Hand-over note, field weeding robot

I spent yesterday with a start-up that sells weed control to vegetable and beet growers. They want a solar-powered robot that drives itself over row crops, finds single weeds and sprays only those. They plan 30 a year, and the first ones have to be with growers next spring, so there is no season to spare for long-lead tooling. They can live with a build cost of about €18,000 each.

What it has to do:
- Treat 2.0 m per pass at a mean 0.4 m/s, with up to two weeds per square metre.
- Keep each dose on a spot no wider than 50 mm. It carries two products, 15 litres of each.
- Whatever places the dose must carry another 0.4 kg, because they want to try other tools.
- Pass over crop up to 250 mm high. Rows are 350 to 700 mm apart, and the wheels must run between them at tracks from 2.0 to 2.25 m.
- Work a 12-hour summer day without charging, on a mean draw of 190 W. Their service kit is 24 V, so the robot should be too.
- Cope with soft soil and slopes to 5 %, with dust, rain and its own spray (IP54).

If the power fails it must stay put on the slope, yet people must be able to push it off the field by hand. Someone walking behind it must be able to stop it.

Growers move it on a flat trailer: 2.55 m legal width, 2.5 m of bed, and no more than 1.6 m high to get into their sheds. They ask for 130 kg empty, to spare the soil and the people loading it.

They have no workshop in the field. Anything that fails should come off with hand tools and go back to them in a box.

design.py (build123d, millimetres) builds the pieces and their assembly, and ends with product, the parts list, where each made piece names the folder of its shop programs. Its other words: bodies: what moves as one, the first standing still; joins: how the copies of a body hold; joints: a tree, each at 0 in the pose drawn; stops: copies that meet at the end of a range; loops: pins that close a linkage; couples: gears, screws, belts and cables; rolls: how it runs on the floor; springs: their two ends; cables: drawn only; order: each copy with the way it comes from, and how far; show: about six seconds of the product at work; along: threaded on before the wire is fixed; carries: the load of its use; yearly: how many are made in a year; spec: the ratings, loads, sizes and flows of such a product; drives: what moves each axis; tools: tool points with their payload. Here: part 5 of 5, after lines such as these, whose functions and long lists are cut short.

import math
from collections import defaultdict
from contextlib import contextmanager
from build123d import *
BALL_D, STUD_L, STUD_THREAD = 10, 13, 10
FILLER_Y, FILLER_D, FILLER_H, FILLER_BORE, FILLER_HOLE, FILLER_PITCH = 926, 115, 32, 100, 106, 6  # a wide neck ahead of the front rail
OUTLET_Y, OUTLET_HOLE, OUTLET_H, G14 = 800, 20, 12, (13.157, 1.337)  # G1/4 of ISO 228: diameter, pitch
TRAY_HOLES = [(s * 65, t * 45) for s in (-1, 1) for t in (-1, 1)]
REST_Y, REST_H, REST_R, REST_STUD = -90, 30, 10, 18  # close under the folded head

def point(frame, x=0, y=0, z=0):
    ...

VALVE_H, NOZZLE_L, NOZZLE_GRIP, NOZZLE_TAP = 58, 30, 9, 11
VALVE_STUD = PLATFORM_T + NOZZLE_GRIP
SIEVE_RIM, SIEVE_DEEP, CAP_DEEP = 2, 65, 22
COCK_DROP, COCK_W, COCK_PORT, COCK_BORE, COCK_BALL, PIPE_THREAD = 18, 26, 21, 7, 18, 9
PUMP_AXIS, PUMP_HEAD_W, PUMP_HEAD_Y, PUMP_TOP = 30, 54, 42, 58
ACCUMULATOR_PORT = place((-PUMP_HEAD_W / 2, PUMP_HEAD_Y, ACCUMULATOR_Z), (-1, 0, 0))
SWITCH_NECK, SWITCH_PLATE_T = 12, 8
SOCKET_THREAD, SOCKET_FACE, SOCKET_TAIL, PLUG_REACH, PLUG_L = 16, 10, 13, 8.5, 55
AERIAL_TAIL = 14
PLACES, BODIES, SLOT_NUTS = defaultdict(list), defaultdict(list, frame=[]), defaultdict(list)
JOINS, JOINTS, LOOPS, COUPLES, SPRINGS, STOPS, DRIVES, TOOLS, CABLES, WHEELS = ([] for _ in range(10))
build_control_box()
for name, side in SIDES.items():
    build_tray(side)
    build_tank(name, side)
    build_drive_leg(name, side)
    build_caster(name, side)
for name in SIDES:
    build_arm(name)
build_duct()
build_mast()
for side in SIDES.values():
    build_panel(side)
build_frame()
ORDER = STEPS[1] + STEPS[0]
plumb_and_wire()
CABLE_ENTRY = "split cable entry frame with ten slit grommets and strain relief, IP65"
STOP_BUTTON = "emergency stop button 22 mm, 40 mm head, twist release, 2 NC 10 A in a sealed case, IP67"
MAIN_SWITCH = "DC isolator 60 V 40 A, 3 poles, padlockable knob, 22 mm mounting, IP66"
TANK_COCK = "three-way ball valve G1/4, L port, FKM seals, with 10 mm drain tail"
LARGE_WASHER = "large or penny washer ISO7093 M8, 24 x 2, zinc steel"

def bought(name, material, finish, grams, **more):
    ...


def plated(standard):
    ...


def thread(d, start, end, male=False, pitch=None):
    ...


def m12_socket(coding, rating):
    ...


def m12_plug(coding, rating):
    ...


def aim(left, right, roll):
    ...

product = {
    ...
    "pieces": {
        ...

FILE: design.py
        "Rod cable tie": bought("cable tie 3.6 x 140, nylon, 180 N", "pa66", "black plastic", 0.7, flexible=True),
        "Ball stud": bought("ball stud 10, M6 x 10, stainless", "stainless steel 304", "stainless steel", 8, threads=[thread(6, (0, 0, 0), (0, 0, -STUD_THREAD), True)]),
        "Rod": bought("carbon fibre tube 10 x 8, 767 long", "carbon fibre", "#1c1c1c plastic", 34),
        "Spray valve": bought("miniature solenoid valve 24 V 2 W, normally closed, FKM seals, M8 outlet with O-ring spigot, 4 mm push-in inlet", "PPS", "white plastic", 38, threads=[thread(8, (0, 0, -10), (0, 0, -VALVE_STUD), True)]),
        "Nozzle": bought("spot spray nozzle 0.6 mm, M8", "acetal", "black plastic", 3, threads=[thread(8, (0, 0, 0), (0, 0, NOZZLE_TAP))]),
        "Filler neck": bought("spin-weld tank neck, bore 100, buttress thread 115 x 6", "HDPE", "black plastic", 65, threads=[thread(FILLER_D, (0, 0, FILLER_H), (0, 0, 4), True, FILLER_PITCH)]),
        "Filler cap": bought("vented tank cap with gasket, buttress thread 115 x 6", "HDPE", "black plastic", 70, threads=[thread(FILLER_D, (0, 0, 0), (0, 0, CAP_DEEP), False, FILLER_PITCH)]),
        "Filler sieve": bought("filling sieve 100 x 75, mesh 1 mm", "polypropylene", "grey plastic", 35),
        "Tank outlet": bought("spin-weld boss G1/4", "HDPE", "black plastic", 6, threads=[thread(G14[0], (0, 0, -OUTLET_H), (0, 0, -2), False, G14[1])]),
        "Tank cock": bought(TANK_COCK, "polypropylene", "black plastic", 24, threads=[thread(G14[0], (0, 0, COCK_DROP), (0, 0, COCK_DROP + PIPE_THREAD), True, G14[1]),
                                                                                     thread(G14[0], (-COCK_PORT, 0, 0), (PIPE_THREAD + 1 - COCK_PORT, 0, 0), False, G14[1])]),
        "Tank cock handle": bought(TANK_COCK, "polypropylene", "black plastic", 8),
        "Suction strainer": bought("suction strainer G1/4, 80 mesh, screw-off bowl, 6 mm tail", "polypropylene", "black plastic", 25, threads=[thread(G14[0], (0, 0, 0), (0, 0, -PIPE_THREAD), True, G14[1])]),
        "Sensor boss": bought("spin-weld boss G1/4", "HDPE", "black plastic", 6, threads=[thread(G14[0], (0, 0, -OUTLET_H), (0, 0, -2), False, G14[1])]),
        "Level sensor": bought("optical level switch G1/4 with FKM seal, 5 V 0.1 W, NPN, IP67", "PPSU", "black plastic", 14, threads=[thread(G14[0], (0, 0, 0), (0, 0, -PIPE_THREAD), True, G14[1])]),
        "Spray pump": bought("diaphragm pump 24 V 15 W, 3 bar, with pressure switch and a second outlet G1/4", "polypropylene", "black plastic", 550,
                             threads=[thread(10, (0, PUMP_HEAD_Y, PUMP_TOP), (0, PUMP_HEAD_Y, PUMP_TOP - 9), False, 1), *[thread(5, (0, y, 0), (0, y, 8)) for _, y in TRAY_HOLES[:2]],
                                      thread(G14[0], point(ACCUMULATOR_PORT), point(ACCUMULATOR_PORT, z=-PIPE_THREAD - 1), False, G14[1])]),
        "Pressure regulator": bought("pressure regulator 2 bar with fine filter, M10 x 1, two 4 mm push-in outlets", "acetal", "grey plastic", 25, threads=[thread(10, (0, 0, 0), (0, 0, -8), True, 1)]),
        "Accumulator": bought("diaphragm accumulator 0.1 L, 10 bar, precharged to 2 bar, FKM diaphragm and seal, G1/4", "polypropylene", "black plastic", 120, threads=[thread(G14[0], (0, 0, 0), (0, 0, -PIPE_THREAD), True, G14[1])]),
        "Battery": bought("LiFePO4 battery 25.6 V 24 Ah with protection board, thermistor and 40 A fuse", "cased cells", "black plastic", 5600, threads=[thread(5, (x, y, 0), (x, y, 10)) for x, y in TRAY_HOLES]),
        "Vision computer": bought("fanless computer 24 V 30 W with CAN, WLAN and mobile radio", "aluminium", "dark grey paint", 700),
        "Solar charger": bought("MPPT solar charger 75 V in, 24 V 15 A out", "aluminium", "#2a62b0 paint", 500),
        "RTK receiver": bought("RTK satellite receiver with inertial unit, 5 V 1 W", "aluminium", "aluminium", 90),
        "Motor driver": bought("brushless servo driver 24 V 8 A, 15 A peak, CAN, with brake output", "aluminium", "dark grey paint", 130),
        "Shoulder driver": bought("brushless servo driver 24 V 8 A, 15 A peak, CAN, with brake output, potted, sealed plugs, IP67", "aluminium", "dark grey paint", 180),
        "Fuse block": bought("fuse block 32 V, two buses, eight blade fuses, with negative bar", "PBT", "grey plastic", 140),
        "Contactor": bought("contactor 24 V coil 2 W, 60 A", "PBT", "white plastic", 150),
        "Main switch plate": bought(MAIN_SWITCH, "pa6", "yellow plastic", 22, threads=[thread(22, (0, 0, -SWITCH_NECK), (0, 0, -0.5), True, 1.5)]),
        "Main switch knob": bought(MAIN_SWITCH, "pa6", "red plastic", 14),
        "Main switch contacts": bought(MAIN_SWITCH, "pa6", "grey plastic", 150, threads=[thread(22, (0, 0, 0), (0, 0, -SWITCH_NECK), False, 1.5)]),
        "Motor socket": m12_socket("L, 4 pins", "63 V, 16 A"),
        "Motor plug": m12_plug("L, 4 pins", "63 V, 16 A"),
        "Encoder socket": m12_socket("A, 8 pins", "30 V, 2 A"),
        "Encoder plug": m12_plug("A, 8 pins", "30 V, 2 A"),
        "Brake socket": m12_socket("A, 3 pins", "250 V, 4 A"),
        "Brake plug": m12_plug("A, 3 pins", "250 V, 4 A"),
        "Socket nut": bought("lock nut M16 x 1.5, 19 across flats", "brass", "nickel", 2.8, threads=[thread(SOCKET_THREAD, (0, 0, 0), (0, 0, 3), False, 1.5)]),
        "Cable entry rear": bought(CABLE_ENTRY, "PA6", "black plastic", 28),
        "Cable entry left": bought(CABLE_ENTRY, "PA6", "black plastic", 28),
        "Cable entry right": bought(CABLE_ENTRY, "PA6", "black plastic", 28),
        "Grommet": bought("slit rubber grommet for a 16 hole in 8 mm, EPDM", "rubber", "black rubber", 1.6),
        "GNSS aerial": bought("GNSS antenna, M12 x 1 bulkhead", "ASA", "white plastic", 110, threads=[thread(12, (0, 0, 0), (0, 0, -AERIAL_TAIL), True, 1)]),
        "Radio aerial": bought("WLAN and mobile radio antenna, M12 x 1 bulkhead", "ASA", "black plastic", 60, threads=[thread(12, (0, 0, 0), (0, 0, -AERIAL_TAIL), True, 1)]),
        "Stop button body": bought(STOP_BUTTON, "pa6", "yellow plastic", 14, threads=[thread(22, (0, 0, -13), (0, 0, -0.5), True, 1.5)]),
        "Stop button head": bought(STOP_BUTTON, "pa6", "red plastic", 14),
        "Stop button nut": bought(STOP_BUTTON, "pa6", "grey plastic", 4, threads=[thread(22, (0, 0, -8), (0, 0, -2), False, 1.5)]),
        "Stop button contacts": bought(STOP_BUTTON, "pa6", "grey plastic", 55),
        "Mast rest": bought("rubber bump stop 25 x 30 with stud M6 x 18", "rubber", "black rubber", 24, threads=[thread(6, (0, 0, 0), (0, 0, -REST_STUD), True)]),
        "Stay pin": bought("ball lock pin 6 x 15, round knob, stainless", "stainless steel 304", "black plastic", 16),
        "Camera": bought("colour megapixel camera with lens, USB, 5 V 2 W", "aluminium", "black paint", 110),
        "Camera window": bought("glass window 34 x 2", "glass", "clear", 4.5),
        "Compass": bought("tilt-compensated three-axis compass, potted, with USB lead, 5 V 0.2 W", "ABS", "black plastic", 7),
        "Slot nut": bought("T-slot nut for profile, slot 8, M8, drop-in with ball, steel", "mild steel", "zinc steel", 12.6, threads=[thread(8, (0, 0, 1.2), (0, 0, -6.4))]),
        "Board standoff": {"bought": "STANDOFF M3x15"},
        "Stem washer": bought(LARGE_WASHER, "mild steel", "zinc steel", 6.2),
        "Leg washer": bought(LARGE_WASHER, "mild steel", "zinc steel", 6.2),
        "Spring washer": {"bought": "DIN137 M5", "finish": "stainless steel"},
        "Nylon washer": {"bought": "NYLON M6"},
        "Friction washer": bought("plastic washer M10, 10.5 x 30 x 2.5, wide, nylon", "pa66", "white nylon", 1.8),
        "Hinge washer": plated("ISO7089 M10"),
        "Hinge spring": bought("disc spring DIN 2093 A, 20 x 10.2 x 1.1, 1520 N, stainless", "stainless spring steel 301", "stainless steel", 2),
        "Key 4x20": bought("parallel key DIN6885 A 4 x 4 x 20, steel C45", "steel C45", "bright steel", 2.4),
        "Key 5x20": bought("parallel key DIN6885 A 5 x 5 x 20, steel C45", "steel C45", "bright steel", 3.7),
        "Key 6x25": bought("parallel key DIN6885 A 6 x 6 x 25, steel C45", "steel C45", "bright steel", 6.7),
        "Block dowel": {"bought": "ISO2338 5x16", "finish": "stainless steel"},
        "Buffer pin": {"bought": "ISO2338 8x50", "finish": "stainless steel"},
        "Pillar screw": plated("ISO10642 M5x16"),
        "Hinge block screw": plated("ISO10642 M5x16"),
        "Lid washer": {"bought": "NYLON M5"},
        "Box screw seal": bought("bonded seal M8, 8.7 x 14 x 1, nitrile, 400 bar", "zinc steel", "zinc steel", 0.55),
        "Frame screw": plated("ISO4762 M8x45"),
        "Strap bolt": plated("ISO4762 M8x40"),
        "Rail screw M8x18": plated("ISO4762 M8x18"),
        "Barrel screw": plated("ISO4762 M5x30"),
        "Cap screw M5x16": plated("ISO4762 M5x16"),
        "Block screw": plated("ISO10642 M6x20"),
        "Rail screw M8x12": plated("ISO7380 M8x12"),
        "Rail screw M8x14": plated("ISO7380 M8x14"),
        "Rail screw M8x16": plated("ISO7380 M8x16"),
        "Box screw": plated("ISO7380 M8x18"),
        "Rail screw M8x30": plated("ISO7380 M8x30"),
        "Rail screw M8x35": plated("ISO7380 M8x35"),
        "Leg bolt": plated("ISO7380 M8x90"),
        "Cheek bolt": plated("ISO7380 M8x70"),
        "Caster leg bolt": plated("ISO7380 M8x60"),
        "Axle screw, thread lock": plated("ISO7380 M8x16"),
        "Mast bolt": plated("ISO4762 M10x55"),
        "Camera head bolt": plated("ISO7380 M6x40"),
        "Stay bolt": plated("ISO7380 M6x55"),
        "Arm bolt": plated("ISO7380 M5x25"),
        "Button screw M5x8": plated("ISO7380 M5x8"),
        "Button screw M5x10": plated("ISO7380 M5x10"),
        "Button screw M4x8": plated("ISO7380 M4x8"),
        "Button screw M4x12": plated("ISO7380 M4x12"),
        "Lid screw": plated("ISO7380 M5x12"),
        "Board screw": plated("ISO7380 M3x6"),
        "Wheel bolt": plated("ISO4017 M10x16"),
        "Hub set screw": {"bought": "ISO4026 M5x10"},
        "Tapping screw": {"bought": "TAPPING 2.9x9.5", "finish": "stainless steel"},  # A4, since two stand beside the compass
        "Lock nut M5": {"bought": "ISO7040 M5"},
        "Lock nut M6": {"bought": "ISO7040 M6"},
        "Lock nut M8": {"bought": "ISO7040 M8"},
        "Lock nut M10": {"bought": "ISO7040 M10"},
        "Aerial nut": {"bought": "ISO4035 M12x1"},
        "Clinch nut": {"bought": "CLINCH M4"},
    },
    "bodies": dict(BODIES),
    # Screws in metal threads go in with medium thread lock, unless they have a lock nut, a spring washer or a nylon one; the barrels' flanges get liquid gasket
    "joins": JOINS,
    # The track is set by sliding each leg's bracket along its two rails with the four screws slack. The legs stand here as screwed fast, without a slide
    "joints": JOINTS,
    "stops": STOPS,
    "loops": LOOPS,
    "couples": COUPLES,
    "springs": SPRINGS,
    "drives": DRIVES,
    "tools": TOOLS,
    "carries": [{"on": [f"Tank-{k}"], "newtons": 150} for k in (1, 2)],  # 15 litres each
    "rolls": {"along": [0, 1, 0], "wheels": WHEELS},
    # Supply rails
    #   32 V 12 A    two panels (2 x 1.5 mm2 each) -> main switch, two poles -> solar charger
    #   24 V 15 A    solar charger -> fuse block; battery 25.6 V 24 Ah, through its 40 A fuse -> main switch, third pole -> fuse block (single cores of 6 mm2)
    #   24 V 7.5 A   fuse block, standing bus -> vision computer (30 W; its USB gives 5 V to camera, compass and RTK receiver) and controller board (5 V for gate drive and level sensors, 3.3 V)
    #   24 V 40 A    fuse block -> contactor -> fuse block, drive bus -> two wheel drivers (15 A fuses) and two arms of three drivers (25 A fuses, 2 x 2.5 mm2)
    #   24 V 2.3 A   (7 A while both pumps start) controller board -> stop button's first contact -> contactor coil, wheel brakes, pumps and valves, each on a low-side switch of the board
    # Wheels: motor (3 x 1.5 mm2) and encoder to their driver in the box, brake to the board; three coded plugs on each leg, and one plug behind the barrel's cap.
    # Shoulders: motor, brake, motor encoder and output encoder to their driver in the arm's housing; the brakes close when the drive bus drops.
    # CAN: arm - wheel driver - board and computer - wheel driver - arm, terminated in the last driver at each end.
    # Camera, compass, RTK receiver and radio aerial go to the computer, the GNSS aerial to the receiver, the stop button's second contact and the tanks' level sensors to inputs of the board.
    # Pressing the stop button drops the contactor, sets the brakes and shuts the valves; computer and board stay on. The main switch parts battery and panels from everything.
    # Liquid: sieve -> tank -> cock (pump, shut or drain) -> strainer -> 8 mm hose -> pump with accumulator, 2.4 to 3 bar -> regulator, 2 bar -> a 4 mm hose to each arm -> valve -> nozzle.
    "cables": CABLES,
    "order": ORDER,
    "show": [aim((-300, 150, 290), (0, 250, 280), 300), aim((-250, -150, 250), (-330, -100, 290), 600), aim((100, 280, 300), (-100, -300, 290), 900),
             aim((50, -200, 230), (350, -120, 300), 1200), aim((0, 0, 480), (0, 0, 480), 1500), aim(None, None, 1800)],
    "spec": {"grams": 130000, "volts": 24, "watts": 190, "ip": 54, "mates": [["Wheel hub-1", "PCD 100"]]},
}
